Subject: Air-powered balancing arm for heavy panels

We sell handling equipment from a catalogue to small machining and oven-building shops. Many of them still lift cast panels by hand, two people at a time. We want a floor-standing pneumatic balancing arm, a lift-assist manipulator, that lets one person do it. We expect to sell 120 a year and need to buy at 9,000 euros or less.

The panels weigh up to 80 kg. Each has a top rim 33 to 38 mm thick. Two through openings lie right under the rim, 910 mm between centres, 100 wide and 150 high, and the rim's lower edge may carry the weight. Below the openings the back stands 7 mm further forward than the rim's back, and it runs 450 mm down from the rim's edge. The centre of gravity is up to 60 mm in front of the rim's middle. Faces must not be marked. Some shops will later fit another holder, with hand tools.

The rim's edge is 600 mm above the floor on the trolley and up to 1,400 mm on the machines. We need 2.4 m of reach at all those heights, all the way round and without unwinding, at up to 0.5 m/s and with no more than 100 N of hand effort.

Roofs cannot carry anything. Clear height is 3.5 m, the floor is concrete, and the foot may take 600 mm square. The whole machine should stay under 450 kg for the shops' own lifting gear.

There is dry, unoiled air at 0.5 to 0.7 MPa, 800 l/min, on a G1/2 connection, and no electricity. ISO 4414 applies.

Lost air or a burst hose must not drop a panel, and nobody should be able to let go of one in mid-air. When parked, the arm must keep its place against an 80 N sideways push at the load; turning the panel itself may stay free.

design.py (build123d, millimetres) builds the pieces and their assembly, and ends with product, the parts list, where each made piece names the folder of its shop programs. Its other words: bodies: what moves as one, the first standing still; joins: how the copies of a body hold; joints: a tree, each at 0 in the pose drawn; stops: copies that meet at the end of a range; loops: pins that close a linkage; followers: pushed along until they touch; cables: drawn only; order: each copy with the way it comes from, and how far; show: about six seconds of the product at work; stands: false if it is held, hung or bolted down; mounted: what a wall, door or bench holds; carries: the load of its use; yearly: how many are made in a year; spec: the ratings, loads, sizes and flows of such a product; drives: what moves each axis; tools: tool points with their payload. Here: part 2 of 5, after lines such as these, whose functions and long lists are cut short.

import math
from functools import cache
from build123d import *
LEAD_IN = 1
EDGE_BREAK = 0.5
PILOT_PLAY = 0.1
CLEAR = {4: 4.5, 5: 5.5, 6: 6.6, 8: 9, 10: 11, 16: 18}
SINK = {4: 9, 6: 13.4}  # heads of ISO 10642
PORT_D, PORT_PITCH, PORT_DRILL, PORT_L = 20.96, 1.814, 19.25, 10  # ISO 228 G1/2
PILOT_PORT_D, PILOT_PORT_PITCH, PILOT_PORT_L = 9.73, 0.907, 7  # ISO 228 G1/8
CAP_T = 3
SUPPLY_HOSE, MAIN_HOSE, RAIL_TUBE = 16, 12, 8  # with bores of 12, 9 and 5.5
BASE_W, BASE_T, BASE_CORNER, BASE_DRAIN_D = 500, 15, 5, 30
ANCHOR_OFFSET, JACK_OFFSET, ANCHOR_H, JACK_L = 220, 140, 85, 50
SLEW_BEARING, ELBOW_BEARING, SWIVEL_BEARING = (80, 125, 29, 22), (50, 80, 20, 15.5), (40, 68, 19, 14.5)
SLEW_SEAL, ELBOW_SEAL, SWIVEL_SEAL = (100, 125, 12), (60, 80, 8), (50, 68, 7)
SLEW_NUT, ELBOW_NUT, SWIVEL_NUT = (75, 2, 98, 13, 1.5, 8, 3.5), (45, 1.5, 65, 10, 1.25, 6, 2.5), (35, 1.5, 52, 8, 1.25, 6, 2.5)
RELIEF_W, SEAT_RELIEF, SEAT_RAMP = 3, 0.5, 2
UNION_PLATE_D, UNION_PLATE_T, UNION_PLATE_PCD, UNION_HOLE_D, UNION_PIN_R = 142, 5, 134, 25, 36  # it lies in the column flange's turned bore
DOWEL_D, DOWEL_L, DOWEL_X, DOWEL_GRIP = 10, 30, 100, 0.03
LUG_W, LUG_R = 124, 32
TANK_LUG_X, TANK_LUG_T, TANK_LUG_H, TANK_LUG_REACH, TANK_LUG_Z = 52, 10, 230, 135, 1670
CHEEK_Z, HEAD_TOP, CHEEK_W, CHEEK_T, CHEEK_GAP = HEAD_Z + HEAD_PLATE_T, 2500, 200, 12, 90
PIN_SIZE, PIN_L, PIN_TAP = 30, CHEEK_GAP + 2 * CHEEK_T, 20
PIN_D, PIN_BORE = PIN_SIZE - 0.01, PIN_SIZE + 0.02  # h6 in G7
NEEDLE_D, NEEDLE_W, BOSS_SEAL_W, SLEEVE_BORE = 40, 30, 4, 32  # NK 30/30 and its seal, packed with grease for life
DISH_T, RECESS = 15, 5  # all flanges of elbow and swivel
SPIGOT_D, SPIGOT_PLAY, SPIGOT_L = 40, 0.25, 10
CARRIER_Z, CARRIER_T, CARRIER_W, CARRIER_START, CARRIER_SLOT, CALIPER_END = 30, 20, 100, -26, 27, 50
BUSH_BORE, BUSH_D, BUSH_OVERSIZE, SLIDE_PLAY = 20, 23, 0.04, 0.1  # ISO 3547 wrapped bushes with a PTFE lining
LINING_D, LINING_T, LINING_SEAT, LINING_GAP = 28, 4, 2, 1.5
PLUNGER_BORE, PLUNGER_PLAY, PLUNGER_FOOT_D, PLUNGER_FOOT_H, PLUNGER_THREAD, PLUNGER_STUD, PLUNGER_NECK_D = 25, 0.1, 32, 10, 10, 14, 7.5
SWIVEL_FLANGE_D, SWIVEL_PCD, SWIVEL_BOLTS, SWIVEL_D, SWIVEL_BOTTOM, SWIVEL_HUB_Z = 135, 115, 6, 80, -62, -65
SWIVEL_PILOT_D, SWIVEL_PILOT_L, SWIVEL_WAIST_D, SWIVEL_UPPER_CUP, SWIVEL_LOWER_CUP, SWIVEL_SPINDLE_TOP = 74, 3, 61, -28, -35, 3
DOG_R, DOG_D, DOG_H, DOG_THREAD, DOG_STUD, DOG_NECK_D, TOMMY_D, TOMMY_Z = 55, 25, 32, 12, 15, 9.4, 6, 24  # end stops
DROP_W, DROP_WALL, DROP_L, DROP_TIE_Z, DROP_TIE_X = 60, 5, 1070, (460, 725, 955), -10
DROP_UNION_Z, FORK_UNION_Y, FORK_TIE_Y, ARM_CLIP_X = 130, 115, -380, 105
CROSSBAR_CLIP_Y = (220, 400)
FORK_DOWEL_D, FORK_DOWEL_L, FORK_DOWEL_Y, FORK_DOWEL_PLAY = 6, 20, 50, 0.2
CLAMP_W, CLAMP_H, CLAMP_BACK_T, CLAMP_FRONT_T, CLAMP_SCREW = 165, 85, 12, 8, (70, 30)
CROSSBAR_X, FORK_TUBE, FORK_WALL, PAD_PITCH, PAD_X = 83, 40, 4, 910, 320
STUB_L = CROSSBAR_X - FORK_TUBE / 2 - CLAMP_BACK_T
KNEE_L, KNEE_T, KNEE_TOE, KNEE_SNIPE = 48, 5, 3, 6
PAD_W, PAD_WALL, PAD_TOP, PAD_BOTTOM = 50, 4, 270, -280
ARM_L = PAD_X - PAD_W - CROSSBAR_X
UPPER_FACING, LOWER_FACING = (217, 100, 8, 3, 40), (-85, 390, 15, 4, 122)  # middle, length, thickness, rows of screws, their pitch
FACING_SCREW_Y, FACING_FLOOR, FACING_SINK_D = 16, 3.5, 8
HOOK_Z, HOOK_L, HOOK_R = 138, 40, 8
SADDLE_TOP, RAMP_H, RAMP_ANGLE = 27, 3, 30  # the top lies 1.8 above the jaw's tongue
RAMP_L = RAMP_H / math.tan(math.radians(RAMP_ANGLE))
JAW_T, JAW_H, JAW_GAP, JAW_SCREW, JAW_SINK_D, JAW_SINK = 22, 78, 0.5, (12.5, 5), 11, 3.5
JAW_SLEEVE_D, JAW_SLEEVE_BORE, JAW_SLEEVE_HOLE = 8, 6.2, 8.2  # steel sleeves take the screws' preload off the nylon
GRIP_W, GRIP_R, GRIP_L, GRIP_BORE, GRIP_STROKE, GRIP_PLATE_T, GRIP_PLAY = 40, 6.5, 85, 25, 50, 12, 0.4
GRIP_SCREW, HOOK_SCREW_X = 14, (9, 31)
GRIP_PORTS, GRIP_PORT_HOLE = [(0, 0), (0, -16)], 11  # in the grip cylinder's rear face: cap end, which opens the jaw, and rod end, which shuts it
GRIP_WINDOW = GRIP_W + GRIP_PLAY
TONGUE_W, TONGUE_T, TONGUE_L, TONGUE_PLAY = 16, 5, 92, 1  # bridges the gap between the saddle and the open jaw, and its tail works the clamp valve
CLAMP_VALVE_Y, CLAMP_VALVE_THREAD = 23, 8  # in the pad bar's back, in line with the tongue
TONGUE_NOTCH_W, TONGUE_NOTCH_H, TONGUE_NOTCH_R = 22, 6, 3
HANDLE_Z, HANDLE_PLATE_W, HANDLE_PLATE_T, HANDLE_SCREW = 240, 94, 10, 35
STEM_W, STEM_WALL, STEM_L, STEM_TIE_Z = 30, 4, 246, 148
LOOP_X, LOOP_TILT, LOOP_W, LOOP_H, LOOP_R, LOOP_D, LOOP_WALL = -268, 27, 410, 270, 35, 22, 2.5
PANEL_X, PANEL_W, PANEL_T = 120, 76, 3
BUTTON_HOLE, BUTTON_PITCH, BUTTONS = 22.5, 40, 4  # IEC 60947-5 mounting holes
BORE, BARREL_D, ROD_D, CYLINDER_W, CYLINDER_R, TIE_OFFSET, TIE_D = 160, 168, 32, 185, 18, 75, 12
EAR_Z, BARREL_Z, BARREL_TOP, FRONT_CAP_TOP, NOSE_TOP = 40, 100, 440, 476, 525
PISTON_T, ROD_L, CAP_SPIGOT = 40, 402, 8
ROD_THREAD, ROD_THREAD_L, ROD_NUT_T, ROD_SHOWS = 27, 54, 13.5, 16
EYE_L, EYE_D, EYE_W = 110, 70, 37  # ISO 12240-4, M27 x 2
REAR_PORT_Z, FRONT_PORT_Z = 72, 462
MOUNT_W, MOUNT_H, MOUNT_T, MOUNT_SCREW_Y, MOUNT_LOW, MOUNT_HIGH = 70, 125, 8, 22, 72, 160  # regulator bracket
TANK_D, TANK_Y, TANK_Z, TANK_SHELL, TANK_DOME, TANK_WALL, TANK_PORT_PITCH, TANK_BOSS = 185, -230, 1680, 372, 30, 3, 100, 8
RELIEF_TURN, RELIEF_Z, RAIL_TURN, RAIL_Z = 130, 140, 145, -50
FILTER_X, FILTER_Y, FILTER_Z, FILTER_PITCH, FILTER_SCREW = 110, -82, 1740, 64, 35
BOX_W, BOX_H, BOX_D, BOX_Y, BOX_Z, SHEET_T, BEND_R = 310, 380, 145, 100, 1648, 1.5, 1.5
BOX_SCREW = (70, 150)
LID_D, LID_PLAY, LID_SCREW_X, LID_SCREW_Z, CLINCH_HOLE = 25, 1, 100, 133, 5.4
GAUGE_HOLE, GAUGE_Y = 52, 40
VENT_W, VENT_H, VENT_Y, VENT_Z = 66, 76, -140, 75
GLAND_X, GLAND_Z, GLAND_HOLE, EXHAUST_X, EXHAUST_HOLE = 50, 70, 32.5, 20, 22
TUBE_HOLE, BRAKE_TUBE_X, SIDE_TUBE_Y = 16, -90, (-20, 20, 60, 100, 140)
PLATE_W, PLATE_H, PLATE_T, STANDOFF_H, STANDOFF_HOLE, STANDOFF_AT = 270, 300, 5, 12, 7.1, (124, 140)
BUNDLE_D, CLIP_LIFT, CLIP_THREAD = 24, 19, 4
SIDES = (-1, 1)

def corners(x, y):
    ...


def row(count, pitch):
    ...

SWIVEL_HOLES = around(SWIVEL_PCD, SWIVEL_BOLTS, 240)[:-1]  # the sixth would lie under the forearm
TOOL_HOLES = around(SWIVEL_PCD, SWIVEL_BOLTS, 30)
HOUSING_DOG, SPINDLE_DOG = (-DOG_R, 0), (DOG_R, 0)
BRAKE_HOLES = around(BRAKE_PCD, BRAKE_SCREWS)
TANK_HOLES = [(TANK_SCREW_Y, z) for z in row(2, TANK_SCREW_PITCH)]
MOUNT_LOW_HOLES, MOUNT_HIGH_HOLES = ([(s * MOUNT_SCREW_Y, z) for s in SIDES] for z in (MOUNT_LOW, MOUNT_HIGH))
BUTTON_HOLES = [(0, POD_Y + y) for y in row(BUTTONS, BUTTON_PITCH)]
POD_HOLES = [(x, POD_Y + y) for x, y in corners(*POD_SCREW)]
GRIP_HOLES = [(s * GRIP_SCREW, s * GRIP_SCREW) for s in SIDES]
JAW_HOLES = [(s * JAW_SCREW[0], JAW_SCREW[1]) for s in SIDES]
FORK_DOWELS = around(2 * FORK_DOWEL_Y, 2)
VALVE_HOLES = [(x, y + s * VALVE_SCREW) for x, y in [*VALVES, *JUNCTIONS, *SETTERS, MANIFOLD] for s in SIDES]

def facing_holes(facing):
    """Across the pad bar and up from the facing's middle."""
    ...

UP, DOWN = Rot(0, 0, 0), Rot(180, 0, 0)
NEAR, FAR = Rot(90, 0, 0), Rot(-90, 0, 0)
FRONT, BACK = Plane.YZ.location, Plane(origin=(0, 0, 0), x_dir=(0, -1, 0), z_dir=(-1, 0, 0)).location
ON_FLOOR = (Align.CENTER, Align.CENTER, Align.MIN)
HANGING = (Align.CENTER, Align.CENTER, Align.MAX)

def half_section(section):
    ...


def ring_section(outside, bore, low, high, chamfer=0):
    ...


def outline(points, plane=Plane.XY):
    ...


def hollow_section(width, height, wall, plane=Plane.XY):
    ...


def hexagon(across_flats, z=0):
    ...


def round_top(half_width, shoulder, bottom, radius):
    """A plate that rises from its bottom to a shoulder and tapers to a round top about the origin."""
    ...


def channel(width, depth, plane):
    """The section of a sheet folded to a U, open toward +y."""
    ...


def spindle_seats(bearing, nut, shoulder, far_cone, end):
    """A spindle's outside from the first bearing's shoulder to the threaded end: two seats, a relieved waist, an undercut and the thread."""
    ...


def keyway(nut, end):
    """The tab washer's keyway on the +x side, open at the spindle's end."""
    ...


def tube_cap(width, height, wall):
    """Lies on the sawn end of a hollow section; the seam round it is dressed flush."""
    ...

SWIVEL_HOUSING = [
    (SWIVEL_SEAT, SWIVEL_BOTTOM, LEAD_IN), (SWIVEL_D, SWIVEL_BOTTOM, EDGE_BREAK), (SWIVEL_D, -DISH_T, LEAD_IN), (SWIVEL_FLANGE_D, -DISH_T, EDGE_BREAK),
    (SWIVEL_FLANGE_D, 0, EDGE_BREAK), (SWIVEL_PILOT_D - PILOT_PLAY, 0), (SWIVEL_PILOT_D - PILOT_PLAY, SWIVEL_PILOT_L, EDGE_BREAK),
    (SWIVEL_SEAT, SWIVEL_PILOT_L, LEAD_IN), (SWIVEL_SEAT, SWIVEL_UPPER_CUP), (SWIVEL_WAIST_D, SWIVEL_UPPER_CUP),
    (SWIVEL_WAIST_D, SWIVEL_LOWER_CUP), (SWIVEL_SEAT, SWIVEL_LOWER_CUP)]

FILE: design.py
def make_swivel_housing():
    with BuildPart() as part:
        revolve(half_section(SWIVEL_HOUSING), Axis.Z)
        with Locations(*SWIVEL_HOLES):
            Hole(CLEAR[8] / 2)
        with Locations(HOUSING_DOG):
            Hole(DOG_THREAD / 2)
    return part.part


DOG = [
    (0, -DOG_STUD), (DOG_THREAD, -DOG_STUD, LEAD_IN), (DOG_THREAD, -RELIEF_W), (DOG_NECK_D, -RELIEF_W), (DOG_NECK_D, 0), (DOG_D, 0), (DOG_D, DOG_H, LEAD_IN), (0, DOG_H)]


def make_swivel_dog():
    """One hangs from the housing and one stands on the spindle; a tommy bar draws them tight."""
    with BuildPart() as part:
        revolve(half_section(DOG), Axis.Z)
        with Locations(Pos(0, 0, TOMMY_Z) * FRONT):
            Hole(TOMMY_D / 2)
    return part.part


SWIVEL_SHOULDER, SWIVEL_NUT_FACE = SWIVEL_LOWER_CUP - SWIVEL_BEARING[2], SWIVEL_UPPER_CUP + SWIVEL_BEARING[2]
TOOL_FACE = SWIVEL_HUB_Z - DISH_T
SWIVEL_SPINDLE = [
    (0, TOOL_FACE - SPIGOT_L), (SPIGOT_D - SPIGOT_PLAY, TOOL_FACE - SPIGOT_L, LEAD_IN), (SPIGOT_D - SPIGOT_PLAY, TOOL_FACE),
    (SWIVEL_FLANGE_D, TOOL_FACE, EDGE_BREAK), (SWIVEL_FLANGE_D, SWIVEL_HUB_Z, EDGE_BREAK), (SWIVEL_SEAL[0], SWIVEL_HUB_Z, LEAD_IN), (SWIVEL_SEAL[0], SWIVEL_SHOULDER, LEAD_IN),
    *spindle_seats(SWIVEL_BEARING, SWIVEL_NUT, SWIVEL_SHOULDER, SWIVEL_NUT_FACE, SWIVEL_SPINDLE_TOP), (0, SWIVEL_SPINDLE_TOP)]


def make_swivel_spindle():
    with BuildPart() as part:
        revolve(half_section(SWIVEL_SPINDLE), Axis.Z)
        with Locations(*TOOL_HOLES):
            Hole(CLEAR[8] / 2)
        with Locations(SPINDLE_DOG):
            Hole(DOG_THREAD / 2)
        add(keyway(SWIVEL_NUT, SWIVEL_SPINDLE_TOP), mode=Mode.SUBTRACT)
    return part.part


# ---------------------------------------------------------------- drop tube and fork

FOOT_MITRE = Plane(origin=(0, 0, 0), z_dir=(-1, 0, 1))
DROP_TAPS = [*[(DROP_TIE_X, z) for z in DROP_TIE_Z], (2 * DROP_TIE_X, DROP_UNION_Z)]


def make_tool_flange():
    with BuildPart() as part:
        revolve(half_section(ring_section(SWIVEL_FLANGE_D, SPIGOT_D, 0, DISH_T)), Axis.Z)
        with Locations(*TOOL_HOLES):
            Hole(CLEAR[8] / 2)
    return part.part


def make_drop_tube():
    with BuildPart() as part:
        extrude(hollow_section(DROP_W, DROP_W, DROP_WALL, Plane.XY.offset(-DROP_W)), DROP_W + DROP_L)
        split(bisect_by=FOOT_MITRE, keep=Keep.TOP)
        with Locations(*[Pos(x, -DROP_W / 2, z) * NEAR for x, z in DROP_TAPS]):
            Hole(CLIP_THREAD / 2, 2 * DROP_WALL)
    return part.part


def make_stub():
    with BuildPart() as part:
        extrude(hollow_section(DROP_W, DROP_W, DROP_WALL, Plane.YZ.offset(-DROP_W)), DROP_W + STUB_L)
        split(bisect_by=FOOT_MITRE, keep=Keep.BOTTOM)
    return part.part


def clamp_plate(width, height, thickness, screws, hole_d, vent=0):
    with BuildPart() as part:
        with BuildSketch():
            RectangleRounded(width, height, BASE_CORNER)
        extrude(amount=thickness)
        with Locations(*corners(*screws)):
            Hole(hole_d / 2)
        if vent:
            Hole(vent / 2)
    return part.part


FORK_DOWEL_TIGHT = FORK_DOWEL_D - DOWEL_GRIP


def make_fork_seat():
    with BuildPart() as part:
        add(clamp_plate(CLAMP_W, CLAMP_H, CLAMP_BACK_T, CLAMP_SCREW, 8, CLEAR[8]))
        with Locations(*FORK_DOWELS):
            Hole(FORK_DOWEL_TIGHT / 2)
    return part.part


def make_fork_clamp():
    return clamp_plate(CLAMP_W, CLAMP_H, CLAMP_FRONT_T, CLAMP_SCREW, CLEAR[8])


# Places of the tube union and the tube clips, each with its tube along x
CROSSBAR_TAPS = [Pos(0, FORK_UNION_Y, FORK_TUBE / 2) * Rot(0, 0, 90), *[Pos(-FORK_TUBE / 2, y, 0) * BACK * Rot(0, 0, 180) for y in CROSSBAR_CLIP_Y]]
ARM_TAP = Pos(ARM_CLIP_X, FORK_TUBE / 2, 0) * FAR
CROSSBAR_DOWELS = [Pos(-FORK_TUBE / 2, y, 0) * BACK for y, _ in FORK_DOWELS]


def make_crossbar():
    half, tube = PAD_PITCH / 2, FORK_TUBE / 2
    with BuildPart() as part:
        extrude(hollow_section(FORK_TUBE, FORK_TUBE, FORK_WALL, Plane.XZ), half + 2 * tube, both=True)
        mitres = [(-2 * tube, -half - 2 * tube), (2 * tube, -half + 2 * tube), (2 * tube, half - 2 * tube), (-2 * tube, half + 2 * tube)]
        extrude(outline(mitres), FORK_TUBE, both=True, mode=Mode.INTERSECT)
        with Locations(*CROSSBAR_DOWELS):
            Hole((FORK_DOWEL_D + FORK_DOWEL_PLAY) / 2, 2 * FORK_WALL)
        with Locations(*CROSSBAR_TAPS):
            Hole(CLIP_THREAD / 2, 2 * FORK_WALL)
    return part.part


def make_fork_arm():
    with BuildPart() as part:
        extrude(hollow_section(FORK_TUBE, FORK_TUBE, FORK_WALL, Plane.YZ.offset(-FORK_TUBE)), ARM_L + FORK_TUBE)
        mitre = [(FORK_TUBE, -FORK_TUBE), (-FORK_TUBE, FORK_TUBE), (-2 * FORK_TUBE, FORK_TUBE), (-2 * FORK_TUBE, -FORK_TUBE)]
        extrude(outline(mitre), FORK_TUBE, both=True, mode=Mode.SUBTRACT)
        with Locations(ARM_TAP):
            Hole(CLIP_THREAD / 2, 2 * FORK_WALL)
    return part.part


def make_fork_gusset():
    with BuildPart() as part:
        extrude(outline([(KNEE_SNIPE, 0), (KNEE_L, 0), (KNEE_L, KNEE_TOE), (KNEE_TOE, KNEE_L), (0, KNEE_L), (0, KNEE_SNIPE)]), KNEE_T)
    return part.part


PAD_TAPS = [(y, facing[0] + z) for facing in (UPPER_FACING, LOWER_FACING) for y, z in facing_holes(facing)]


def make_pad_bar():
    """The origin lies in the front face, at the height of the crossbar."""
    with BuildPart() as part:
        extrude(hollow_section(PAD_W, PAD_W, PAD_WALL, Plane(origin=(-PAD_W / 2, 0, PAD_BOTTOM + CAP_T))), PAD_TOP - PAD_BOTTOM - 2 * CAP_T)
        with BuildSketch(Plane.YZ):
            with Locations((0, HOOK_Z)):
                RectangleRounded(GRIP_WINDOW, GRIP_WINDOW, GRIP_R)
            with Locations((0, HOOK_Z + GRIP_WINDOW / 2)):
                RectangleRounded(TONGUE_NOTCH_W, 2 * TONGUE_NOTCH_H, TONGUE_NOTCH_R)
        extrude(amount=-2 * PAD_WALL, mode=Mode.SUBTRACT)
        with Locations(*[Pos(0, y, z) * FRONT for y, z in PAD_TAPS]):
            Hole(4 / 2, 2 * PAD_WALL)
        with Locations(*[Pos(-PAD_W, y, HOOK_Z + z) * BACK for y, z in GRIP_HOLES]):
            Hole(CLEAR[5] / 2, 2 * PAD_WALL)
        with Locations(*[Pos(-PAD_W, y, HOOK_Z + z) * BACK for y, z in GRIP_PORTS]):
            Hole(GRIP_PORT_HOLE / 2, 2 * PAD_WALL)
        with Locations(Pos(-PAD_W, 0, HOOK_Z + CLAMP_VALVE_Y) * BACK):
            Hole(CLAMP_VALVE_THREAD / 2, 2 * PAD_WALL)
    return part.part


def make_pad_cap():
    return tube_cap(PAD_W, PAD_W, PAD_WALL)


def facing_strip(facing):
    _, length, thickness, *_ = facing
    with BuildPart() as part:
        Box(PAD_W, length, thickness, align=ON_FLOOR)
        chamfer(part.edges().group_by(Axis.Z)[-1], LEAD_IN)
        with Locations(*[(x, y, thickness) for x, y in facing_holes(facing)]):
            CounterBoreHole(CLEAR[4] / 2, FACING_SINK_D / 2, thickness - FACING_FLOOR)
    return part.part


def make_upper_facing():
    return facing_strip(UPPER_FACING)


def make_lower_facing():
    return facing_strip(LOWER_FACING)


SADDLE_H = PAD_W / 2 + SADDLE_TOP
SADDLE_MIDDLE, SADDLE_WINDOW_AT = (0, SADDLE_TOP - SADDLE_H / 2), (0, -GRIP_PLAY / 2)


def make_saddle():
    """The work's rim rests on it. It lies on the nose of the grip cylinder, with all its play below, and the jaw's tongue runs sunk in its top. Either end can be the front."""
    with BuildPart() as part:
        with BuildSketch():
            with Locations(SADDLE_MIDDLE):
                RectangleRounded(PAD_W, SADDLE_H, HOOK_R)
            with Locations(SADDLE_WINDOW_AT):
                RectangleRounded(GRIP_WINDOW, GRIP_WINDOW, GRIP_R, mode=Mode.SUBTRACT)
            Rectangle(TONGUE_W + TONGUE_PLAY, PAD_W, align=(Align.CENTER, Align.MIN), mode=Mode.SUBTRACT)
        extrude(amount=HOOK_L)
        for end, inward in ((0, RAMP_L), (HOOK_L, -RAMP_L)):
            extrude(outline([(SADDLE_TOP - RAMP_H, end), (SADDLE_TOP, end), (SADDLE_TOP, end + inward)], Plane.YZ), PAD_W, both=True, mode=Mode.SUBTRACT)
        with Locations(*[Pos(-PAD_W / 2, 0, z) * BACK for z in HOOK_SCREW_X]):
            Hole(CLEAR[4] / 2, PAD_W / 4)
    return part.part


JAW_POCKET, JAW_POCKET_AT = (GRIP_WINDOW + GRIP_PLAY, GRIP_WINDOW + TONGUE_T + GRIP_PLAY), (0, TONGUE_T / 2)


def make_jaw():
    """Its screws lie along the rod and draw it flat against the front of the cylinder's plate."""
    with BuildPart() as part:
        with BuildSketch():
            with Locations((0, -PAD_W / 2)):
                RectangleRounded(PAD_W, JAW_H, HOOK_R, align=(Align.CENTER, Align.MIN))
        extrude(amount=JAW_T)
        chamfer(part.edges().group_by(Axis.Z)[-1], 2 * LEAD_IN)
        with BuildSketch():
            with Locations(JAW_POCKET_AT):
                RectangleRounded(*JAW_POCKET, GRIP_R)
        extrude(amount=GRIP_PLATE_T, mode=Mode.SUBTRACT)
        with Locations(*[(x, y, JAW_T) for x, y in JAW_HOLES]):
            CounterBoreHole(JAW_SLEEVE_HOLE / 2, JAW_SINK_D / 2, JAW_SINK)
    return part.part


def make_jaw_tongue():
    """It lies below the saddle's top and carries no weight: it only leads a rim that is met short to the saddle's ramp. The origin is under its screw."""
    with BuildPart() as part:
        with Locations((0, -GRIP_PLATE_T / 2)):
            Box(TONGUE_W, TONGUE_L, TONGUE_T, align=(Align.CENTER, Align.MIN, Align.MIN))
        with Locations((0, 0, TONGUE_T)):
            CounterSinkHole(CLEAR[4] / 2, SINK[4] / 2, counter_sink_angle=90)
    return part.part


# ---------------------------------------------------------------- handle


def make_handle_seat():
    return clamp_plate(HANDLE_PLATE_W, HANDLE_PLATE_W, HANDLE_PLATE_T, (HANDLE_SCREW, HANDLE_SCREW), 8, CLEAR[8])


def make_handle_clamp():
    return clamp_plate(HANDLE_PLATE_W, HANDLE_PLATE_W, HANDLE_PLATE_T, (HANDLE_SCREW, HANDLE_SCREW), CLEAR[8])


def make_handle_stem():
    with BuildPart() as part:
        extrude(hollow_section(STEM_W, STEM_W, STEM_WALL), STEM_L - CAP_T)
        with Locations(Pos(STEM_W / 2, 0, STEM_TIE_Z) * FRONT):
            Hole(CLIP_THREAD / 2, 2 * STEM_WALL)
    return part.part


def make_stem_cap():
    return tube_cap(STEM_W, STEM_W, STEM_WALL)


def make_handle_loop():
    """Both ends meet the sides of the stem."""
    with BuildPart() as part:
        with BuildLine():
            FilletPolyline((STEM_W / 2, 0), (LOOP_W / 2, 0), (LOOP_W / 2, -LOOP_H), (-LOOP_W / 2, -LOOP_H), (-LOOP_W / 2, 0), (-STEM_W / 2, 0), radius=LOOP_R)
        with BuildSketch(Plane.YZ.offset(STEM_W / 2)):
            Circle(LOOP_D / 2)
            Circle(LOOP_D / 2 - LOOP_WALL, mode=Mode.SUBTRACT)
        sweep()
    return part.part


def make_button_panel():
    with BuildPart() as part:
        Box(PANEL_W, LOOP_H - LOOP_D, PANEL_T, align=ON_FLOOR)
        with Locations(*BUTTON_HOLES):
            Hole(BUTTON_HOLE / 2)
        with Locations(*POD_HOLES):
            Hole(CLEAR[4] / 2)
    return part.part


# ---------------------------------------------------------------- control box; x runs against the arm, y up, z from the post outward

FOLD = BEND_R + SHEET_T
LID_W, LID_H, LID_TOP = BOX_W + 2 * SHEET_T + LID_PLAY, BOX_H + 2 * SHEET_T + LID_PLAY, BOX_D + FOLD
# Holes in the walls: the wall's outward way, place along the wall, depth, diameter
BOX_WALL_HOLES = [
    *[((0, 1), s * LID_SCREW_X, LID_SCREW_Z, CLINCH_HOLE) for s in SIDES],
    ((0, -1), GLAND_X, GLAND_Z, GLAND_HOLE), ((0, -1), BRAKE_TUBE_X, GLAND_Z, TUBE_HOLE), ((0, 1), EXHAUST_X, GLAND_Z, EXHAUST_HOLE),
    *[((1, 0), y, GLAND_Z, TUBE_HOLE) for y in SIDE_TUBE_Y]]
LID_WALL_HOLES = [((0, 1), s * LID_SCREW_X, LID_TOP - LID_SCREW_Z, CLEAR[4] + LID_PLAY) for s in SIDES]


def on_wall(width, height, way, along, depth):
    """A place on the outside of a tray's wall, with z outward."""
    origin = (way[0] * width / 2, along, depth) if way[0] else (along, way[1] * height / 2, depth)
    return Plane(origin=origin, x_dir=(0, 0, 1), z_dir=(*way, 0)).location


def make_control_box():
    with BuildPart() as part:
        extrude(channel(BOX_W, BOX_D, Plane.XZ), BOX_H / 2 - FOLD, both=True)
        extrude(channel(BOX_H, BOX_D, Plane.YZ), BOX_W / 2 - FOLD, both=True)
        with Locations(*corners(*BOX_SCREW)):
            Hole(CLEAR[8] / 2)
        with Locations(*corners(*STANDOFF_AT)):
            Hole(STANDOFF_HOLE / 2)
        for way, along, depth, d in BOX_WALL_HOLES:
            with Locations(on_wall(BOX_W, BOX_H, way, along, depth)):
                Hole(d / 2, 2 * SHEET_T)
        with Locations(on_wall(BOX_W, BOX_H, (-1, 0), VENT_Y, VENT_Z)):
            Box(VENT_H, VENT_W, 4 * SHEET_T, mode=Mode.SUBTRACT)
    return part.part


def make_box_lid():
    with BuildPart() as part:
        extrude(channel(LID_W, LID_D, Plane.XZ), LID_H / 2 - FOLD, both=True)
        extrude(channel(LID_H, LID_D, Plane.YZ), LID_W / 2 - FOLD, both=True)
        with Locations((0, GAUGE_Y)):
            Hole(GAUGE_HOLE / 2)
        for way, along, depth, d in LID_WALL_HOLES:
            with Locations(on_wall(LID_W, LID_H, way, along, depth)):
                Hole(d / 2, 2 * SHEET_T)
    return part.part


def make_valve_plate():
    with BuildPart() as part:
        with BuildSketch():
            RectangleRounded(PLATE_W, PLATE_H, BASE_CORNER)
        extrude(amount=PLATE_T)
        with Locations(*corners(*STANDOFF_AT)):
            Hole(CLEAR[5] / 2)
        with Locations(*VALVE_HOLES):
            Hole(4 / 2)
    return part.part


def make_regulator_bracket():
    with BuildPart() as part:
        with BuildSketch():
            with Locations((0, (MOUNT_LOW + MOUNT_HIGH) / 2)):
                RectangleRounded(MOUNT_W, MOUNT_H, BASE_CORNER)
        extrude(amount=MOUNT_T)
        with Locations(*MOUNT_LOW_HOLES):
            Hole(CLEAR[6] / 2)
        with Locations(*MOUNT_HIGH_HOLES):
            Hole(6 / 2)
    return part.part


# ---------------------------------------------------------------- standard fasteners

SOCKET_HEAD = {4: (7, 3), 5: (8.5, 4), 6: (10, 5), 8: (13, 6), 10: (16, 8), 16: (24, 14)}  # ISO 4762: head, key
BUTTON_HEAD = {4: (7.6, 2.2, 2.5), 5: (9.5, 2.75, 3), 6: (10.5, 3.3, 4), 10: (17.5, 5.5, 6)}  # ISO 7380: head, height, key
NUT = {8: (13, 6.8), 10: (16, 8.4), 16: (24, 14.8)}  # ISO 4032: across flats, height
HEXAGON_HEAD = {6: (10, 4), 16: (24, 10)}  # ISO 4017: across flats, height
WASHER_T = 3  # ISO 7089 M16


def shank(d, length):
    return [(0, -length), (d, -length, min(0.6, 0.12 * d)), (d, 0)]


@cache
def socket_screw(d, length):
    head, key = SOCKET_HEAD[d]
    with BuildPart() as part:
        revolve(half_section([*shank(d, length), (head, 0), (head, d, d / 10), (0, d)]), Axis.Z)
        extrude(hexagon(key, d), -0.55 * d, mode=Mode.SUBTRACT)
    return part.part


@cache
def button_screw(d, length):
    head, height, key = BUTTON_HEAD[d]
    with BuildPart() as part:
        revolve(half_section([*shank(d, length), (head, 0), (head, 0.15 * height), (0.9 * head, 0.4 * height), (0.7 * head, 0.75 * height), (0.45 * head, height), (0, height)]), Axis.Z)
        extrude(hexagon(key, height), -0.55 * height, mode=Mode.SUBTRACT)
    return part.part


@cache
def countersunk_screw(d, length):
    with BuildPart() as part:
        revolve(half_section([*shank(d, length)[:2], (d, (d - SINK[d]) / 2), (SINK[d], 0), (0, 0)]), Axis.Z)
        extrude(hexagon(BUTTON_HEAD[d][2]), -0.4 * d, mode=Mode.SUBTRACT)
    return part.part


def hexagon_screw(d, length):
    across_flats, height = HEXAGON_HEAD[d]
    with BuildPart() as part:
        revolve(half_section([*shank(d, length), (0, 0)]), Axis.Z)
        extrude(hexagon(across_flats), height)
    return part.part


@cache
def hex_nut(d, across_flats, height):
    corner = 1.16 * across_flats
    with BuildPart() as part:
        extrude(hexagon(across_flats), height)
        revolve(half_section([(d, 0), (across_flats, 0), (corner, height / 10), (corner, 0.9 * height), (across_flats, height), (d, height)]), Axis.Z, mode=Mode.INTERSECT)
    return part.part


def nut(d):
    return hex_nut(d, *NUT[d])


@cache
def ring(outside, bore, low, high):
    with BuildPart() as part:
        revolve(half_section(ring_section(outside, bore, low, high)), Axis.Z)
    return part.part


def make_anchor_stud():
    with BuildPart() as part:
        revolve(half_section([(0, 0), (16, 0), (16, ANCHOR_H, 2), (0, ANCHOR_H)]), Axis.Z)
    return part.part


def dowel(d, length):
    with BuildPart() as part:
        revolve(half_section([(0, 0), (d, 0, d / 10), (d, length, d / 10), (0, length)]), Axis.Z)
    return part.part


def make_clinch_nut():
    with BuildPart() as part:
        revolve(half_section([(4, -0.9), (CLINCH_HOLE, -0.9), (CLINCH_HOLE, 0), (7.9, 0), (7.9, 2), (4, 2)]), Axis.Z)
    return part.part


# ---------------------------------------------------------------- bearings, seals and linings


def raceway(bearing):
    """Diameters of the cup's raceway at its back face and at its front face, and of the cone's rib."""
    bore, outside = bearing[:2]
    return [bore + share * (outside - bore) for share in (0.62, 0.88, 0.55)]


def bearing_cup(bearing):
    small, large, _ = raceway(bearing)
    with BuildPart() as part:
        revolve(half_section([(small, 0), (bearing[1], 0, EDGE_BREAK), (bearing[1], bearing[3]), (large, bearing[3])]), Axis.Z)
    return part.part


def bearing_cone(bearing):
    """The inner ring with its rollers."""
    small, large, rib = raceway(bearing)
    bore, _, width, cup = bearing
    with BuildPart() as part:
        revolve(half_section([(bore, 0), (small - 0.06, 0), (large - 0.06, cup), (rib, cup + 2), (rib, width), (bore, width, LEAD_IN)]), Axis.Z)
    return part.part


def lip_seal(seal):
    """Its closed face is at z = 0, its lip looks toward -z."""
    shaft, bore, width = seal
    with BuildPart() as part:
        revolve(half_section([(shaft + 2, 0), (bore, 0), (bore, -width, EDGE_BREAK), (bore - 4, -width), (bore - 4, -2), (shaft + 6, -2),
            (shaft + 4, 1 - width), (shaft + 1, 1 - width), (shaft - 1.2, 2.5 - width)]), Axis.Z)
    return part.part


def slotted_nut(size):
    thread, _, outside, width, washer, slot, depth = size
    with BuildPart() as part:
        revolve(half_section([(thread, washer), (outside, washer, 2), (outside, washer + width, EDGE_BREAK), (thread, washer + width)]), Axis.Z)
        with PolarLocations(outside / 2, 4):
            Box(2 * depth, slot, 3 * width, mode=Mode.SUBTRACT)
    return part.part


def tab_washer(size):
    """One tab lies in the spindle's keyway, one is bent into a slot of the nut."""
    thread, _, outside, width, washer, slot, depth = size
    with BuildPart() as part:
        revolve(half_section(ring_section(outside, thread + 0.2, 0, washer)), Axis.Z)
        with Locations((thread / 2 + 0.3, 0, 0)):
            Box(depth, slot - 0.2, washer, align=(Align.MAX, Align.CENTER, Align.MIN))
        with Locations((washer - outside / 2, 0, 0)):
            Box(washer, slot - 0.2, width / 2, align=ON_FLOOR)
    return part.part


def make_needle_bearing():
    with BuildPart() as part:
        revolve(half_section([(PIN_BORE, 0), (NEEDLE_D, 0, EDGE_BREAK), (NEEDLE_D, NEEDLE_W, EDGE_BREAK), (PIN_BORE, NEEDLE_W)]), Axis.Z)
    return part.part


def make_boss_seal():
    with BuildPart() as part:
        revolve(half_section([(PIN_SIZE + 2, 0), (NEEDLE_D, 0, EDGE_BREAK), (NEEDLE_D, BOSS_SEAL_W), (NEEDLE_D - 3, BOSS_SEAL_W), (NEEDLE_D - 3, 1), (PIN_SIZE + 4, 1),
            (PIN_SIZE + 1, BOSS_SEAL_W), (PIN_SIZE - 1, BOSS_SEAL_W - 1)]), Axis.Z)
    return part.part


def make_guide_bush():
    with BuildPart() as part:
        revolve(half_section(ring_section(BUSH_D + BUSH_OVERSIZE, BUSH_BORE, 0, CARRIER_T, EDGE_BREAK)), Axis.Z)
    return part.part


def make_grease_nipple():
    with BuildPart() as part:
        revolve(half_section([*shank(8, 6), (4.5, 0), (4.5, 8), (6.5, 9), (6.5, 12, LEAD_IN), (0, 12)]), Axis.Z)
        extrude(hexagon(10), 4)
    return part.part


def make_lining():
    with BuildPart() as part:
        Cylinder(LINING_D / 2, LINING_T, align=ON_FLOOR)
    return part.part


# ---------------------------------------------------------------- lift cylinder, a bought unit

TIE_RODS, REAR_CAP_H = corners(TIE_OFFSET, TIE_OFFSET), BARREL_Z - CAP_SPIGOT - EAR_Z
O_RING_CORD, O_RING_GROOVE_D, PASSAGE_D, PASSAGE_R = 3, BORE - 4.8, 10, 55
ROD_BUSH_D, ROD_BUSH_Z, ROD_SEAL_D, ROD_SEAL_W = 38, (478, 512), 42, 8
PISTON_SEAL_D, PISTON_SEAL_W, PISTON_SEAL_Z, WEAR_BAND_D, WEAR_BAND_Z, PISTON_SEAT_D = 146, 7, (-11, -36), 155, (-25, -15), 24


def cap_spigot(face, way):
    """The cap's spigot in the barrel with its O-ring groove; way is toward the cap."""
    d = BORE - PILOT_PLAY
    return [(0, face), (d, face, EDGE_BREAK), (d, face + 2 * way), (O_RING_GROOVE_D, face + 2 * way), (O_RING_GROOVE_D, face + 6 * way),
        (d, face + 6 * way), (d, face + CAP_SPIGOT * way), (0, face + CAP_SPIGOT * way)]


def make_rear_cap():
    with BuildPart() as part:
        with BuildSketch(Plane.XY.offset(EAR_Z)):
            RectangleRounded(CYLINDER_W, CYLINDER_W, CYLINDER_R)
        extrude(amount=REAR_CAP_H)
        chamfer(part.edges().filter_by(Plane.XY), 4)
        revolve(half_section(cap_spigot(BARREL_Z, -1)), Axis.Z)
        extrude(Plane(origin=(0, 0, 0), x_dir=(1, 0, 0), z_dir=(0, 1, 0)) * round_top(LUG_W / 2, 4 - EAR_Z, -EAR_Z, LUG_R), CHEEK_GAP / 2 - 0.3, both=True)
        with Locations(NEAR):
            Hole(PIN_BORE / 2)
        with Locations(*TIE_RODS):
            Hole(TIE_D / 2)
        with Locations(Pos(0, CYLINDER_W / 2, REAR_PORT_Z) * FAR):
            CounterBoreHole(PASSAGE_D / 2, PORT_D / 2, PORT_L + 4, CYLINDER_W / 2 - PASSAGE_R)
        with Locations((0, PASSAGE_R, BARREL_Z)):
            Hole(PASSAGE_D / 2, BARREL_Z - REAR_PORT_Z + 6)
        with Locations(*[Pos(CYLINDER_W / 2, y, z) * FRONT for y, z in MOUNT_LOW_HOLES]):
            Hole(6 / 2, 14)
    return part.part

def make_front_cap():
    with BuildPart() as part:
        with BuildSketch(Plane.XY.offset(BARREL_TOP + CAP_SPIGOT)):
            RectangleRounded(CYLINDER_W, CYLINDER_W, CYLINDER_R)
        extrude(amount=FRONT_CAP_TOP - BARREL_TOP - CAP_SPIGOT)
        chamfer(part.edges().filter_by(Plane.XY), 2)
        revolve(half_section(cap_spigot(BARREL_TOP, 1)), Axis.Z)
        revolve(half_section([(0, FRONT_CAP_TOP), (120, FRONT_CAP_TOP), (68, FRONT_CAP_TOP + 14), (62, NOSE_TOP - 16), (52, NOSE_TOP - 16), (52, NOSE_TOP, 2), (0, NOSE_TOP)]), Axis.Z)
        with Locations((0, 0, NOSE_TOP)):
            CounterBoreHole((ROD_D + 1) / 2, ROD_SEAL_D / 2, ROD_SEAL_W)
            Hole(ROD_BUSH_D / 2, NOSE_TOP - ROD_BUSH_Z[0])
        with Locations(*[(x, y, FRONT_CAP_TOP) for x, y in TIE_RODS]):
            Hole((TIE_D + 1) / 2)
        with Locations(Pos(-CYLINDER_W / 2, 0, FRONT_PORT_Z) * BACK):
            CounterBoreHole(PASSAGE_D / 2, PORT_D / 2, PORT_L + 4, CYLINDER_W / 2 - PASSAGE_R)
        with Locations(Pos(-PASSAGE_R, 0, BARREL_TOP) * DOWN):
            Hole(PASSAGE_D / 2, FRONT_PORT_Z - BARREL_TOP + 6)
    return part.part


def make_tie_rod():
    with BuildPart() as part:
        revolve(half_section([(0, EAR_Z), (TIE_D, EAR_Z), (TIE_D, FRONT_CAP_TOP + 15, LEAD_IN), (0, FRONT_CAP_TOP + 15)]), Axis.Z)
        extrude(hexagon(18, FRONT_CAP_TOP), 11)
    return part.part


def make_cap_o_ring():
    with BuildPart() as part:
        Torus((O_RING_GROOVE_D + O_RING_CORD) / 2, O_RING_CORD / 2)
    return part.part


def make_piston():
    """The origin is its upper face."""
    with BuildPart() as part:
        revolve(half_section(ring_section(BORE - 1, PISTON_SEAT_D, -PISTON_T, 0, EDGE_BREAK)), Axis.Z)
        for z in PISTON_SEAL_Z:
            add(ring(BORE, PISTON_SEAL_D, z, z + PISTON_SEAL_W), mode=Mode.SUBTRACT)
        add(ring(BORE, WEAR_BAND_D, *WEAR_BAND_Z), mode=Mode.SUBTRACT)
    return part.part


def make_piston_seal():
    with BuildPart() as part:
        revolve(half_section([(PISTON_SEAL_D, 0), (BORE - 3, 0), (BORE + 0.3, PISTON_SEAL_W - 1), (BORE - 3, PISTON_SEAL_W), (BORE - 7, 3),
            (PISTON_SEAL_D + 3, PISTON_SEAL_W), (PISTON_SEAL_D, PISTON_SEAL_W)]), Axis.Z)
    return part.part


def make_piston_rod():
    with BuildPart() as part:
        top = ROD_L + ROD_THREAD_L
        revolve(half_section([(0, -PISTON_T), (PISTON_SEAT_D, -PISTON_T), (PISTON_SEAT_D, 0), (ROD_D, 0), (ROD_D, ROD_L, LEAD_IN), (ROD_THREAD, ROD_L), (ROD_THREAD, top, 1.5), (0, top)]), Axis.Z)
    return part.part


EYE_THREAD_L = 51


def make_rod_eye():
    with BuildPart() as part:
        revolve(half_section([(0, -EYE_L), (50, -EYE_L), (50, 22 - EYE_L), (40, 26 - EYE_L), (40, -48), (24, -28), (0, -28)]), Axis.Z)
        Cylinder(EYE_D / 2, 25, rotation=(90, 0, 0))
        Cylinder(20, EYE_W, rotation=(90, 0, 0))
        with Locations(NEAR):
            Hole(PIN_BORE / 2)
        with Locations(Pos(0, 0, -EYE_L) * DOWN):
            Hole(ROD_THREAD / 2, EYE_THREAD_L)
    return part.part


# ---------------------------------------------------------------- small cylinders, bought units

BRAKE_ROD_D, BRAKE_ROOM, BRAKE_PISTON_T, BRAKE_TAP, BRAKE_NUB, BRAKE_INLET_Z = 20, (16, 30), 8, 13, 6, 19


def brake_inlet(brake):
    return (0, brake[1] / 2 + BRAKE_NUB, BRAKE_INLET_Z)


def brake_cylinder(brake):
    """Disc springs in its lid press the piston down; air under the piston lifts it, as it stands here."""
    bore, outside, height, _ = brake
    with BuildPart() as part:
        revolve(half_section([(BRAKE_ROD_D, 0), (outside, 0), (outside, height, 3), (0, height), (0, BRAKE_ROOM[1]), (bore, BRAKE_ROOM[1]), (bore, BRAKE_ROOM[0]), (BRAKE_ROD_D, BRAKE_ROOM[0])]), Axis.Z)
        with Locations(Pos(*brake_inlet(brake)) * FAR):
            Cylinder(5, BRAKE_NUB + 2, align=HANGING)
        with Locations(*[Pos(x, y, 0) * DOWN for x, y in BRAKE_HOLES]):
            Hole(6 / 2, BRAKE_TAP)
    return part.part


def brake_piston(brake):
    rod, piston, top = BRAKE_ROD_D - PILOT_PLAY, brake[0] - PILOT_PLAY, BRAKE_ROOM[1]
    with BuildPart() as part:
        revolve(half_section([(PLUNGER_THREAD, 0), (rod, 0), (rod, top - BRAKE_PISTON_T), (piston, top - BRAKE_PISTON_T), (piston, top), (0, top), (0, PLUNGER_STUD + 3), (PLUNGER_THREAD, PLUNGER_STUD + 3)]), Axis.Z)
    return part.part


GRIP_REAR = PAD_WALL - PAD_W
GRIP_NOSE, GRIP_ROOM, GRIP_PISTON_T, GRIP_ROD_D, GUIDE_D, GUIDE_L = GRIP_REAR + GRIP_L, GRIP_REAR + 12, 12, 12, 5, 70
GUIDES = [(x, -y) for x, y in GRIP_HOLES]
JAW_Z = HOOK_L + JAW_GAP
GRIP_INLETS, GRIP_PORT_L, GALLERY_D = [Pos(x, y, GRIP_REAR) * DOWN for x, y in GRIP_PORTS], 7, 2.5
GRIP_ROOM_END = GRIP_ROOM + GRIP_STROKE + GRIP_PISTON_T
TONGUE_SEAT, TONGUE_TAP = Pos(0, GRIP_WINDOW / 2, JAW_Z + GRIP_PLATE_T / 2) * FAR, 9
JAW_TAPS = [Pos(x, y, JAW_Z + GRIP_PLATE_T) for x, y in JAW_HOLES]


def make_grip_cylinder():
    """The origin lies in the pad bar's front face. Both ports are in its rear face; a gallery beside the bore leads from the lower one to the rod end."""
    with BuildPart() as part:
        with BuildSketch(Plane.XY.offset(GRIP_REAR)):
            RectangleRounded(GRIP_W, GRIP_W, GRIP_R)
        extrude(amount=GRIP_L)
        chamfer(part.edges().group_by(Axis.Z)[0], LEAD_IN)
        with Locations((0, 0, GRIP_ROOM)):
            Cylinder(GRIP_BORE / 2, GRIP_STROKE + GRIP_PISTON_T, align=ON_FLOOR, mode=Mode.SUBTRACT)
        with Locations((0, 0, GRIP_NOSE)):
            Hole(GRIP_ROD_D / 2, GRIP_L / 2)
        with Locations(*[(x, y, GRIP_NOSE) for x, y in GUIDES]):
            Hole((GUIDE_D + PILOT_PLAY) / 2, GUIDE_L)
        with Locations(*[Pos(x, y, GRIP_REAR) * DOWN for x, y in GRIP_HOLES]):
            Hole(5 / 2, 10)
        with Locations(*[Pos(s * GRIP_W / 2, 0, z) * look for z in HOOK_SCREW_X for s, look in zip(SIDES, (BACK, FRONT))]):
            Hole(4 / 2, 6.5)
        for inlet, end in zip(GRIP_INLETS, (GRIP_ROOM, GRIP_ROOM_END)):
            with Locations(inlet):
                CounterBoreHole(GALLERY_D / 2, 5 / 2, GRIP_PORT_L, end - GRIP_REAR + GALLERY_D)
        with Locations(Pos(*GRIP_PORTS[1], GRIP_ROOM_END) * FAR):
            Cylinder(GALLERY_D / 2 - 0.25, 3 * GALLERY_D, align=ON_FLOOR, mode=Mode.SUBTRACT)
    return part.part


def make_grip_rod():
    with BuildPart() as part:
        rod, piston, face = GRIP_ROD_D - PILOT_PLAY, GRIP_BORE - PILOT_PLAY, GRIP_ROOM + GRIP_PISTON_T
        revolve(half_section([(0, GRIP_ROOM), (piston, GRIP_ROOM), (piston, face), (rod, face), (rod, JAW_Z), (0, JAW_Z)]), Axis.Z)
        with BuildSketch(Plane.XY.offset(JAW_Z)):
            RectangleRounded(GRIP_WINDOW, GRIP_WINDOW, GRIP_R)
        extrude(amount=GRIP_PLATE_T)
        with Locations(*[(x, y, JAW_Z) for x, y in GUIDES]):
            Cylinder(GUIDE_D / 2, GUIDE_L, align=HANGING)
        with Locations(*JAW_TAPS):
            Hole(6 / 2, GRIP_PLATE_T)
        with Locations(TONGUE_SEAT):
            Hole(4 / 2, TONGUE_TAP)
    return part.part


CHECK_W, CHECK_TOP, CHECK_BOTTOM, CHECK_T, CHECK_SPIGOT, CHECK_TUBE_X = 16, 8, -32, 11, 5, 4
CHECK_FACE, CHECK_BACK = GRIP_REAR - CHECK_SPIGOT, GRIP_REAR - CHECK_SPIGOT - CHECK_T
CHECK_TUBES = [(s * CHECK_TUBE_X, CHECK_BOTTOM, CHECK_FACE - CHECK_T / 2) for s in SIDES]
BANJO_L = CHECK_T + CHECK_SPIGOT + 5


def make_grip_check_valve():
    """Behind the pad bar, with a spigot through the wall onto each port of the grip cylinder, its tubes below and its two throttles at the back.
    It traps the air that shuts the jaw, until pressure in the opening line lifts it."""
    with BuildPart() as part:
        with Locations((0, CHECK_BOTTOM, CHECK_BACK)):
            Box(CHECK_W, CHECK_TOP - CHECK_BOTTOM, CHECK_T, align=(Align.CENTER, Align.MIN, Align.MIN))
        chamfer(part.edges().filter_by(Axis.Z), LEAD_IN)
        with Locations(*[(x, CHECK_BOTTOM + 5, CHECK_BACK) for x, *_ in CHECK_TUBES]):
            Cylinder(2.5, 3, align=HANGING)
        with Locations(*GRIP_INLETS):
            Cylinder(GRIP_PORT_HOLE / 2 - LEAD_IN, CHECK_SPIGOT, align=ON_FLOOR)
            Hole(CLEAR[5] / 2)
        with Locations(*[Pos(*place) * NEAR for place in CHECK_TUBES]):
            Hole(3 / 2, 8)
    return part.part


def make_banjo_screw():
    with BuildPart() as part:
        revolve(half_section([*shank(5, BANJO_L), (9, 0), (9, 3, EDGE_BREAK), (0, 3)]), Axis.Z)
        extrude(hexagon(4, 3), -2.5, mode=Mode.SUBTRACT)
        with Locations(Pos(0, 0, -BANJO_L) * DOWN):
            Hole(GALLERY_D / 2, BANJO_L - 3)
        with Locations(Pos(0, 0, -CHECK_T / 2) * FRONT):
            Hole(2 / 2)
    return part.part


FEELER_W, FEELER_L, FEELER_PIN, FEELER_COLLAR, FEELER_STROKE, FEELER_SPARE = 12, 18, 4, (7, 2), 8, 1
FEELER_TIP = JAW_Z + GRIP_PLATE_T - TONGUE_L + PAD_W
FEELER_PORTS = [(-FEELER_W / 2, 0, z) for z in (6, 13)]


def make_clamp_valve():
    """The origin is its seat on the pad bar's back. It opens when the jaw is within 7 of shut."""
    with BuildPart() as part:
        revolve(half_section([*shank(CLAMP_VALVE_THREAD, PAD_WALL), (0, 0)]), Axis.Z)
        Box(FEELER_W, FEELER_W, FEELER_L, align=ON_FLOOR)
        chamfer(part.edges().filter_by(Axis.Z).filter_by(lambda e: e.length > FEELER_L - 1), 2)
        Hole((FEELER_PIN + PILOT_PLAY) / 2, PAD_WALL)
        Cylinder((FEELER_COLLAR[0] + PILOT_PLAY) / 2, FEELER_STROKE + FEELER_COLLAR[1] + FEELER_SPARE, align=ON_FLOOR, mode=Mode.SUBTRACT)
        with Locations(*[Pos(*place) * BACK for place in FEELER_PORTS]):
            Hole(3 / 2, 1.5)
    return part.part


def make_clamp_plunger():
    """It stands pressed in by the tail of the shut jaw's tongue."""
    collar_d, collar_top = FEELER_COLLAR[0], FEELER_STROKE + FEELER_COLLAR[1]
    with BuildPart() as part:
        revolve(half_section([(0, -FEELER_TIP), (FEELER_PIN, -FEELER_TIP, EDGE_BREAK), (FEELER_PIN, FEELER_STROKE), (collar_d, FEELER_STROKE), (collar_d, collar_top), (0, collar_top)]), Axis.Z)
    return part.part


# ---------------------------------------------------------------- tank, valves and fittings, all bought


def port_stub():
    """A G1/2 male end under z = 0 with its hexagon."""
    with BuildPart() as stub:
        revolve(half_section([*shank(PORT_D, PORT_L), (0, 0)]), Axis.Z)
        extrude(hexagon(25), 8)
    return stub.part


def tank_half(inset):
    with BuildSketch(Plane.XZ) as sketch:
        Rectangle(TANK_D - 2 * inset, TANK_SHELL)
        with Locations((0, TANK_SHELL / 2), (0, -TANK_SHELL / 2)):
            Ellipse(TANK_D / 2 - inset, TANK_DOME - inset)
        Rectangle(TANK_D, 2 * TANK_SHELL, align=(Align.MIN, Align.CENTER), mode=Mode.INTERSECT)
    return sketch.sketch


TANK_PORTS = [
    *[Pos(0, -TANK_D / 2 - TANK_BOSS, z) * NEAR for z in row(3, -TANK_PORT_PITCH)],
    Rot(0, 0, RELIEF_TURN) * Pos(TANK_D / 2 + TANK_BOSS, 0, RELIEF_Z) * FRONT,
    Pos(0, 0, -TANK_SHELL / 2 - TANK_DOME - TANK_BOSS / 2) * DOWN,
    Rot(0, 0, RAIL_TURN) * Pos(TANK_D / 2 + TANK_BOSS, 0, RAIL_Z) * FRONT]
TANK_EAR_X, TANK_EAR_T, TANK_EAR_H = TANK_LUG_X + TANK_LUG_T, 5, 30


def make_air_tank():
    with BuildPart() as part:
        revolve(tank_half(0), Axis.Z)
        for z in row(2, TANK_SHELL - 12):
            revolve(half_section(ring_section(TANK_D + 4, TANK_D - 2, z - 4, z + 4, 1.4)), Axis.Z)
        with Locations(*[(s * (TANK_EAR_X + TANK_EAR_T / 2), y - TANK_Y + TANK_EAR_H / 2, z + TANK_LUG_Z - TANK_Z) for s in SIDES for y, z in TANK_HOLES]):
            Box(TANK_EAR_T, 75, TANK_EAR_H, align=(Align.CENTER, Align.MAX, Align.CENTER))
        revolve(tank_half(TANK_WALL), Axis.Z, mode=Mode.SUBTRACT)
        with Locations(*[Pos(0, y - TANK_Y, z + TANK_LUG_Z - TANK_Z) * FRONT for y, z in TANK_HOLES]):
            Hole(CLEAR[8] / 2)
        with Locations(*TANK_PORTS):
            Cylinder(16, 2 * TANK_BOSS, align=HANGING)
            Hole(PORT_D / 2, 2 * TANK_BOSS)
    return part.part


ELBOW_FITTING_Z, ELBOW_FITTING_LEG, FITTING_L = 19, 26, 24


def make_push_in_elbow():
    with BuildPart() as part:
        add(port_stub())
        revolve(half_section([(0, 0), (22, 0), (22, ELBOW_FITTING_Z + 12, 4), (0, ELBOW_FITTING_Z + 12)]), Axis.Z)
        with Locations(Pos(0, 0, ELBOW_FITTING_Z) * NEAR):
            Cylinder(MAIN_HOSE / 2 + 4, ELBOW_FITTING_LEG, align=ON_FLOOR)
            Cylinder(MAIN_HOSE / 2, ELBOW_FITTING_LEG, align=ON_FLOOR, mode=Mode.SUBTRACT)
        with Locations((0, 0, ELBOW_FITTING_Z + 7)):
            Cylinder(7, ELBOW_FITTING_Z + 7 + PORT_L, align=HANGING, mode=Mode.SUBTRACT)
    return part.part


def push_in_fitting(tube):
    with BuildPart() as part:
        add(port_stub())
        Cylinder(tube / 2 + 4, FITTING_L, align=ON_FLOOR)
        Hole(tube / 2)
    return part.part


def make_port_plug():
    with BuildPart() as part:
        add(port_stub())
        extrude(hexagon(14, 8), 8)
    return part.part


def make_drain_cock():
    with BuildPart() as part:
        add(port_stub())
        Cylinder(8, 22, align=ON_FLOOR)
        with Locations((-10, 0, 15)):
            Box(40, 8, 8)
    return part.part


def make_relief_valve():
    with BuildPart() as part:
        add(port_stub())
        revolve(half_section([(0, 0), (18, 0), (18, 26, 2), (6, 26), (6, 32), (0, 32)]), Axis.Z)
    return part.part


def make_silencer():
    with BuildPart() as part:
        add(port_stub())
        revolve(half_section([(0, 8), (22, 8), (16, 18), (0, 18)]), Axis.Z)
    return part.part


FUSE_L = 32


def make_exhaust_fuse():
    with BuildPart() as part:
        add(port_stub())
        extrude(hexagon(27), FUSE_L)
        with Locations((0, 0, FUSE_L)):
            CounterBoreHole(PASSAGE_D / 2, PORT_D / 2, PORT_L + 4)
    return part.part


def make_rise_fuse():
    with BuildPart() as part:
        add(port_stub())
        revolve(half_section([(0, 0), (22, 0), (22, FUSE_L, 2), (0, FUSE_L)]), Axis.Z)
        with Locations((0, 0, FUSE_L)):
            CounterBoreHole(PASSAGE_D / 2, MAIN_HOSE / 2, FUSE_L / 2)
    return part.part


INLET_L, INLET_THREAD_L = 56, 12


def make_inlet_valve():
    with BuildPart() as part:
        add(port_stub())
        revolve(half_section([(0, 8), (32, 8, 3), (32, 42, 3), (0, 42)]), Axis.Z)
        extrude(hexagon(25, INLET_L), -14)
        with Locations(Pos(0, 0, 25) * FAR):
            Cylinder(6, 30, align=ON_FLOOR)
        with Locations((0, 30, 17)):
            Box(16, 4, 80, align=ON_FLOOR)
        with Locations((0, 0, INLET_L)):
            CounterBoreHole(6.5, PORT_D / 2, INLET_THREAD_L)
    return part.part


UNION_NECK_L, UNION_HEXAGON, UNION_HEXAGON_L, UNION_BORE, UNION_STEM_D, UNION_STEM_END = 16, 27, 12, 12, 18, 62
UNION_D, UNION_TOP, UNION_L, UNION_LUG_W, UNION_LUG_T, UNION_SLOT = 40, 30, 80, 18, 5, 7
UNION_RACE_D, UNION_RACE = 28, (-38, -48)  # the unit's own bearing, as a collar in a groove
UNION_INLET = Pos(0, 0, -UNION_L) * DOWN


def make_union_rotor():
    """The origin is the end of the slew spindle. Its neck passes the union plate."""
    neck = UNION_HOLE_D - 1
    with BuildPart() as part:
        revolve(half_section([(0, -UNION_STEM_END), (UNION_STEM_D, -UNION_STEM_END), (UNION_STEM_D, -UNION_NECK_L), (neck, -UNION_NECK_L), (neck, 0), (PORT_D, 0),
            (PORT_D, PORT_L, EDGE_BREAK), (0, PORT_L)]), Axis.Z)
        extrude(hexagon(UNION_HEXAGON, -UNION_NECK_L), -UNION_HEXAGON_L)
        add(ring(UNION_RACE_D, UNION_BORE, *UNION_RACE))
        Hole(UNION_BORE / 2)
    return part.part


def make_union_stator():
    """It hangs on the rotor's bearing; its slotted lug only keeps it from turning."""
    play = PILOT_PLAY / 2
    bore = UNION_STEM_D + play
    with BuildPart() as part:
        with BuildSketch(Plane.XY.offset(-UNION_TOP)):
            Rectangle(UNION_PIN_R + UNION_SLOT, UNION_LUG_W, align=(Align.MIN, Align.CENTER))
            Circle(UNION_D / 2 - 1, mode=Mode.SUBTRACT)
            with Locations((UNION_PIN_R + UNION_SLOT, 0)):
                SlotCenterToCenter(2 * UNION_SLOT + 2, UNION_SLOT, mode=Mode.SUBTRACT)
        extrude(amount=-UNION_LUG_T)
        revolve(half_section([(bore, -UNION_TOP), (UNION_D, -UNION_TOP), (UNION_D, -UNION_L, 2), (UNION_BORE, -UNION_L), (UNION_BORE, -UNION_STEM_END), (bore, -UNION_STEM_END)]), Axis.Z)
        add(ring(UNION_RACE_D + play, UNION_BORE, UNION_RACE[0] + play, UNION_RACE[1] - play), mode=Mode.SUBTRACT)
        with Locations(UNION_INLET):
            Hole(PORT_D / 2, PORT_L + 4)
    return part.part


BLOCK_INLET, BLOCK_TAP = Pos(0, 8, 58), Pos(-22, 4, 30) * Rot(0, -90, 0)
BLOCK_PILOT, BLOCK_SENSE, BLOCK_BYPASS = (-32, 26, 30), (-32, 26, 45), (8, -25, 46)  # push-in ports: pilot, cylinder's pressure, and inlet side
HOSE_FUSE_IN, LOWERING_L, LOWERING_OUT = (0, -22, 16), 34, (0, -16, 15)


def make_blocking_valve():
    with BuildPart() as part:
        add(port_stub())
        with Locations((0, 14, 8)):
            Box(44, 62, 50, align=ON_FLOOR)
        chamfer(part.edges().filter_by(Axis.Y).filter_by(lambda e: e.length > 60), 6)
        with Locations(Pos(0, 45, 38) * FAR):
            Cylinder(15, 14, align=ON_FLOOR)
            Cylinder(8, 38, align=ON_FLOOR)
        with Locations((0, 33, 8)):
            Cylinder(10, 26, align=HANGING)
        with Locations(Pos(*BLOCK_PILOT) * FRONT, Pos(*BLOCK_SENSE) * FRONT, Pos(*BLOCK_BYPASS) * FAR):
            Cylinder(5.5, 12, align=ON_FLOOR)
        with Locations(BLOCK_INLET):
            Hole(PORT_D / 2, PORT_L + 4)
        with Locations(BLOCK_TAP):
            Hole(PILOT_PORT_D / 2, PILOT_PORT_L + 2)
    return part.part


def make_hose_fuse():
    with BuildPart() as part:
        add(port_stub())
        Cylinder(11, 28, align=ON_FLOOR)
        with Locations(Pos(*HOSE_FUSE_IN) * FAR):
            Cylinder(9, -HOSE_FUSE_IN[1], align=ON_FLOOR)
    return part.part


def make_lowering_valve():
    """The slow way round the blocking valve, up or down. Its outlet swivels."""
    with BuildPart() as part:
        revolve(half_section([*shank(PILOT_PORT_D, PILOT_PORT_L), (18, 0), (18, LOWERING_L - 10, 2), (12, LOWERING_L - 10), (12, LOWERING_L), (0, LOWERING_L)]), Axis.Z)
        extrude(hexagon(19), 7)
        with Locations(Pos(*LOWERING_OUT) * FAR):
            Cylinder(5.5, -LOWERING_OUT[1], align=ON_FLOOR)
    return part.part


REGULATOR_W, REGULATOR_NUB = 66, 12
REGULATOR_IN = Pos(-REGULATOR_W / 2, 185, REGULATOR_W / 2) * BACK
REGULATOR_OUT, REGULATOR_PILOT = (Pos(REGULATOR_W / 2, y, REGULATOR_W / 2) * FRONT for y in (140, 203))  # on the far side


def make_precision_regulator():
    with BuildPart() as part:
        with Locations((0, 170, 0)):
            Box(REGULATOR_W, 90, REGULATOR_W, align=ON_FLOOR)
        chamfer(part.edges().filter_by(Axis.Y), 4)
        with Locations(Pos(0, 125, REGULATOR_W / 2) * NEAR):
            Cylinder(28, 40, align=ON_FLOOR)
            Cylinder(20, 65, align=ON_FLOOR)
        with Locations(REGULATOR_PILOT):
            Cylinder(9, 2 * REGULATOR_NUB)
        with Locations(REGULATOR_IN, REGULATOR_OUT):
            Hole(PORT_D / 2, PORT_L + 4)
        with Locations(*MOUNT_HIGH_HOLES):
            Hole(CLEAR[6] / 2)
    return part.part


FILTER_STAND, FILTER_W, FILTER_H, FILTER_FOOT_T, FILTER_NUB = FILTER_X - TANK_EAR_X, 53, 50, 4, 74
FILTER_UNITS = row(2, FILTER_PITCH)


def make_filter_head():
    """Filter and regulator with mist separator on one spacer bracket."""
    with BuildPart() as part:
        with Locations(*[(x, 0, FILTER_STAND) for x in FILTER_UNITS]):
            Box(FILTER_W, FILTER_H, FILTER_W)
        chamfer(part.edges().filter_by(Axis.Y), 6)
        Box(18, 2 * FILTER_SCREW + 18, FILTER_FOOT_T, align=ON_FLOOR)
        Box(FILTER_PITCH - FILTER_W, 40, FILTER_STAND + 20, align=ON_FLOOR)
        with Locations(Pos(FILTER_UNITS[0], FILTER_H / 2, FILTER_STAND) * FAR):
            Cylinder(23, 22, align=ON_FLOOR)
            Cylinder(19, 53, align=ON_FLOOR)
        with Locations(Pos(0, 0, FILTER_STAND) * FRONT):
            Cylinder(11, 2 * FILTER_NUB + 2)
        with Locations(Pos(-FILTER_NUB, 12, FILTER_STAND) * NEAR):
            Cylinder(12, 40, align=ON_FLOOR)
        with Locations(*[(0, s * FILTER_SCREW) for s in SIDES]):
            Hole(CLEAR[6] / 2)
    return part.part


def make_filter_bowl():
    with BuildPart() as part:
        revolve(half_section([(0, 0), (50, 0), (50, -20), (46, -22), (46, -108, 10), (14, -108), (14, -133), (0, -133)]), Axis.Z)
        revolve(half_section([(0, 0), (40, 0), (40, -104, 9), (0, -104)]), Axis.Z, mode=Mode.SUBTRACT)
    return part.part
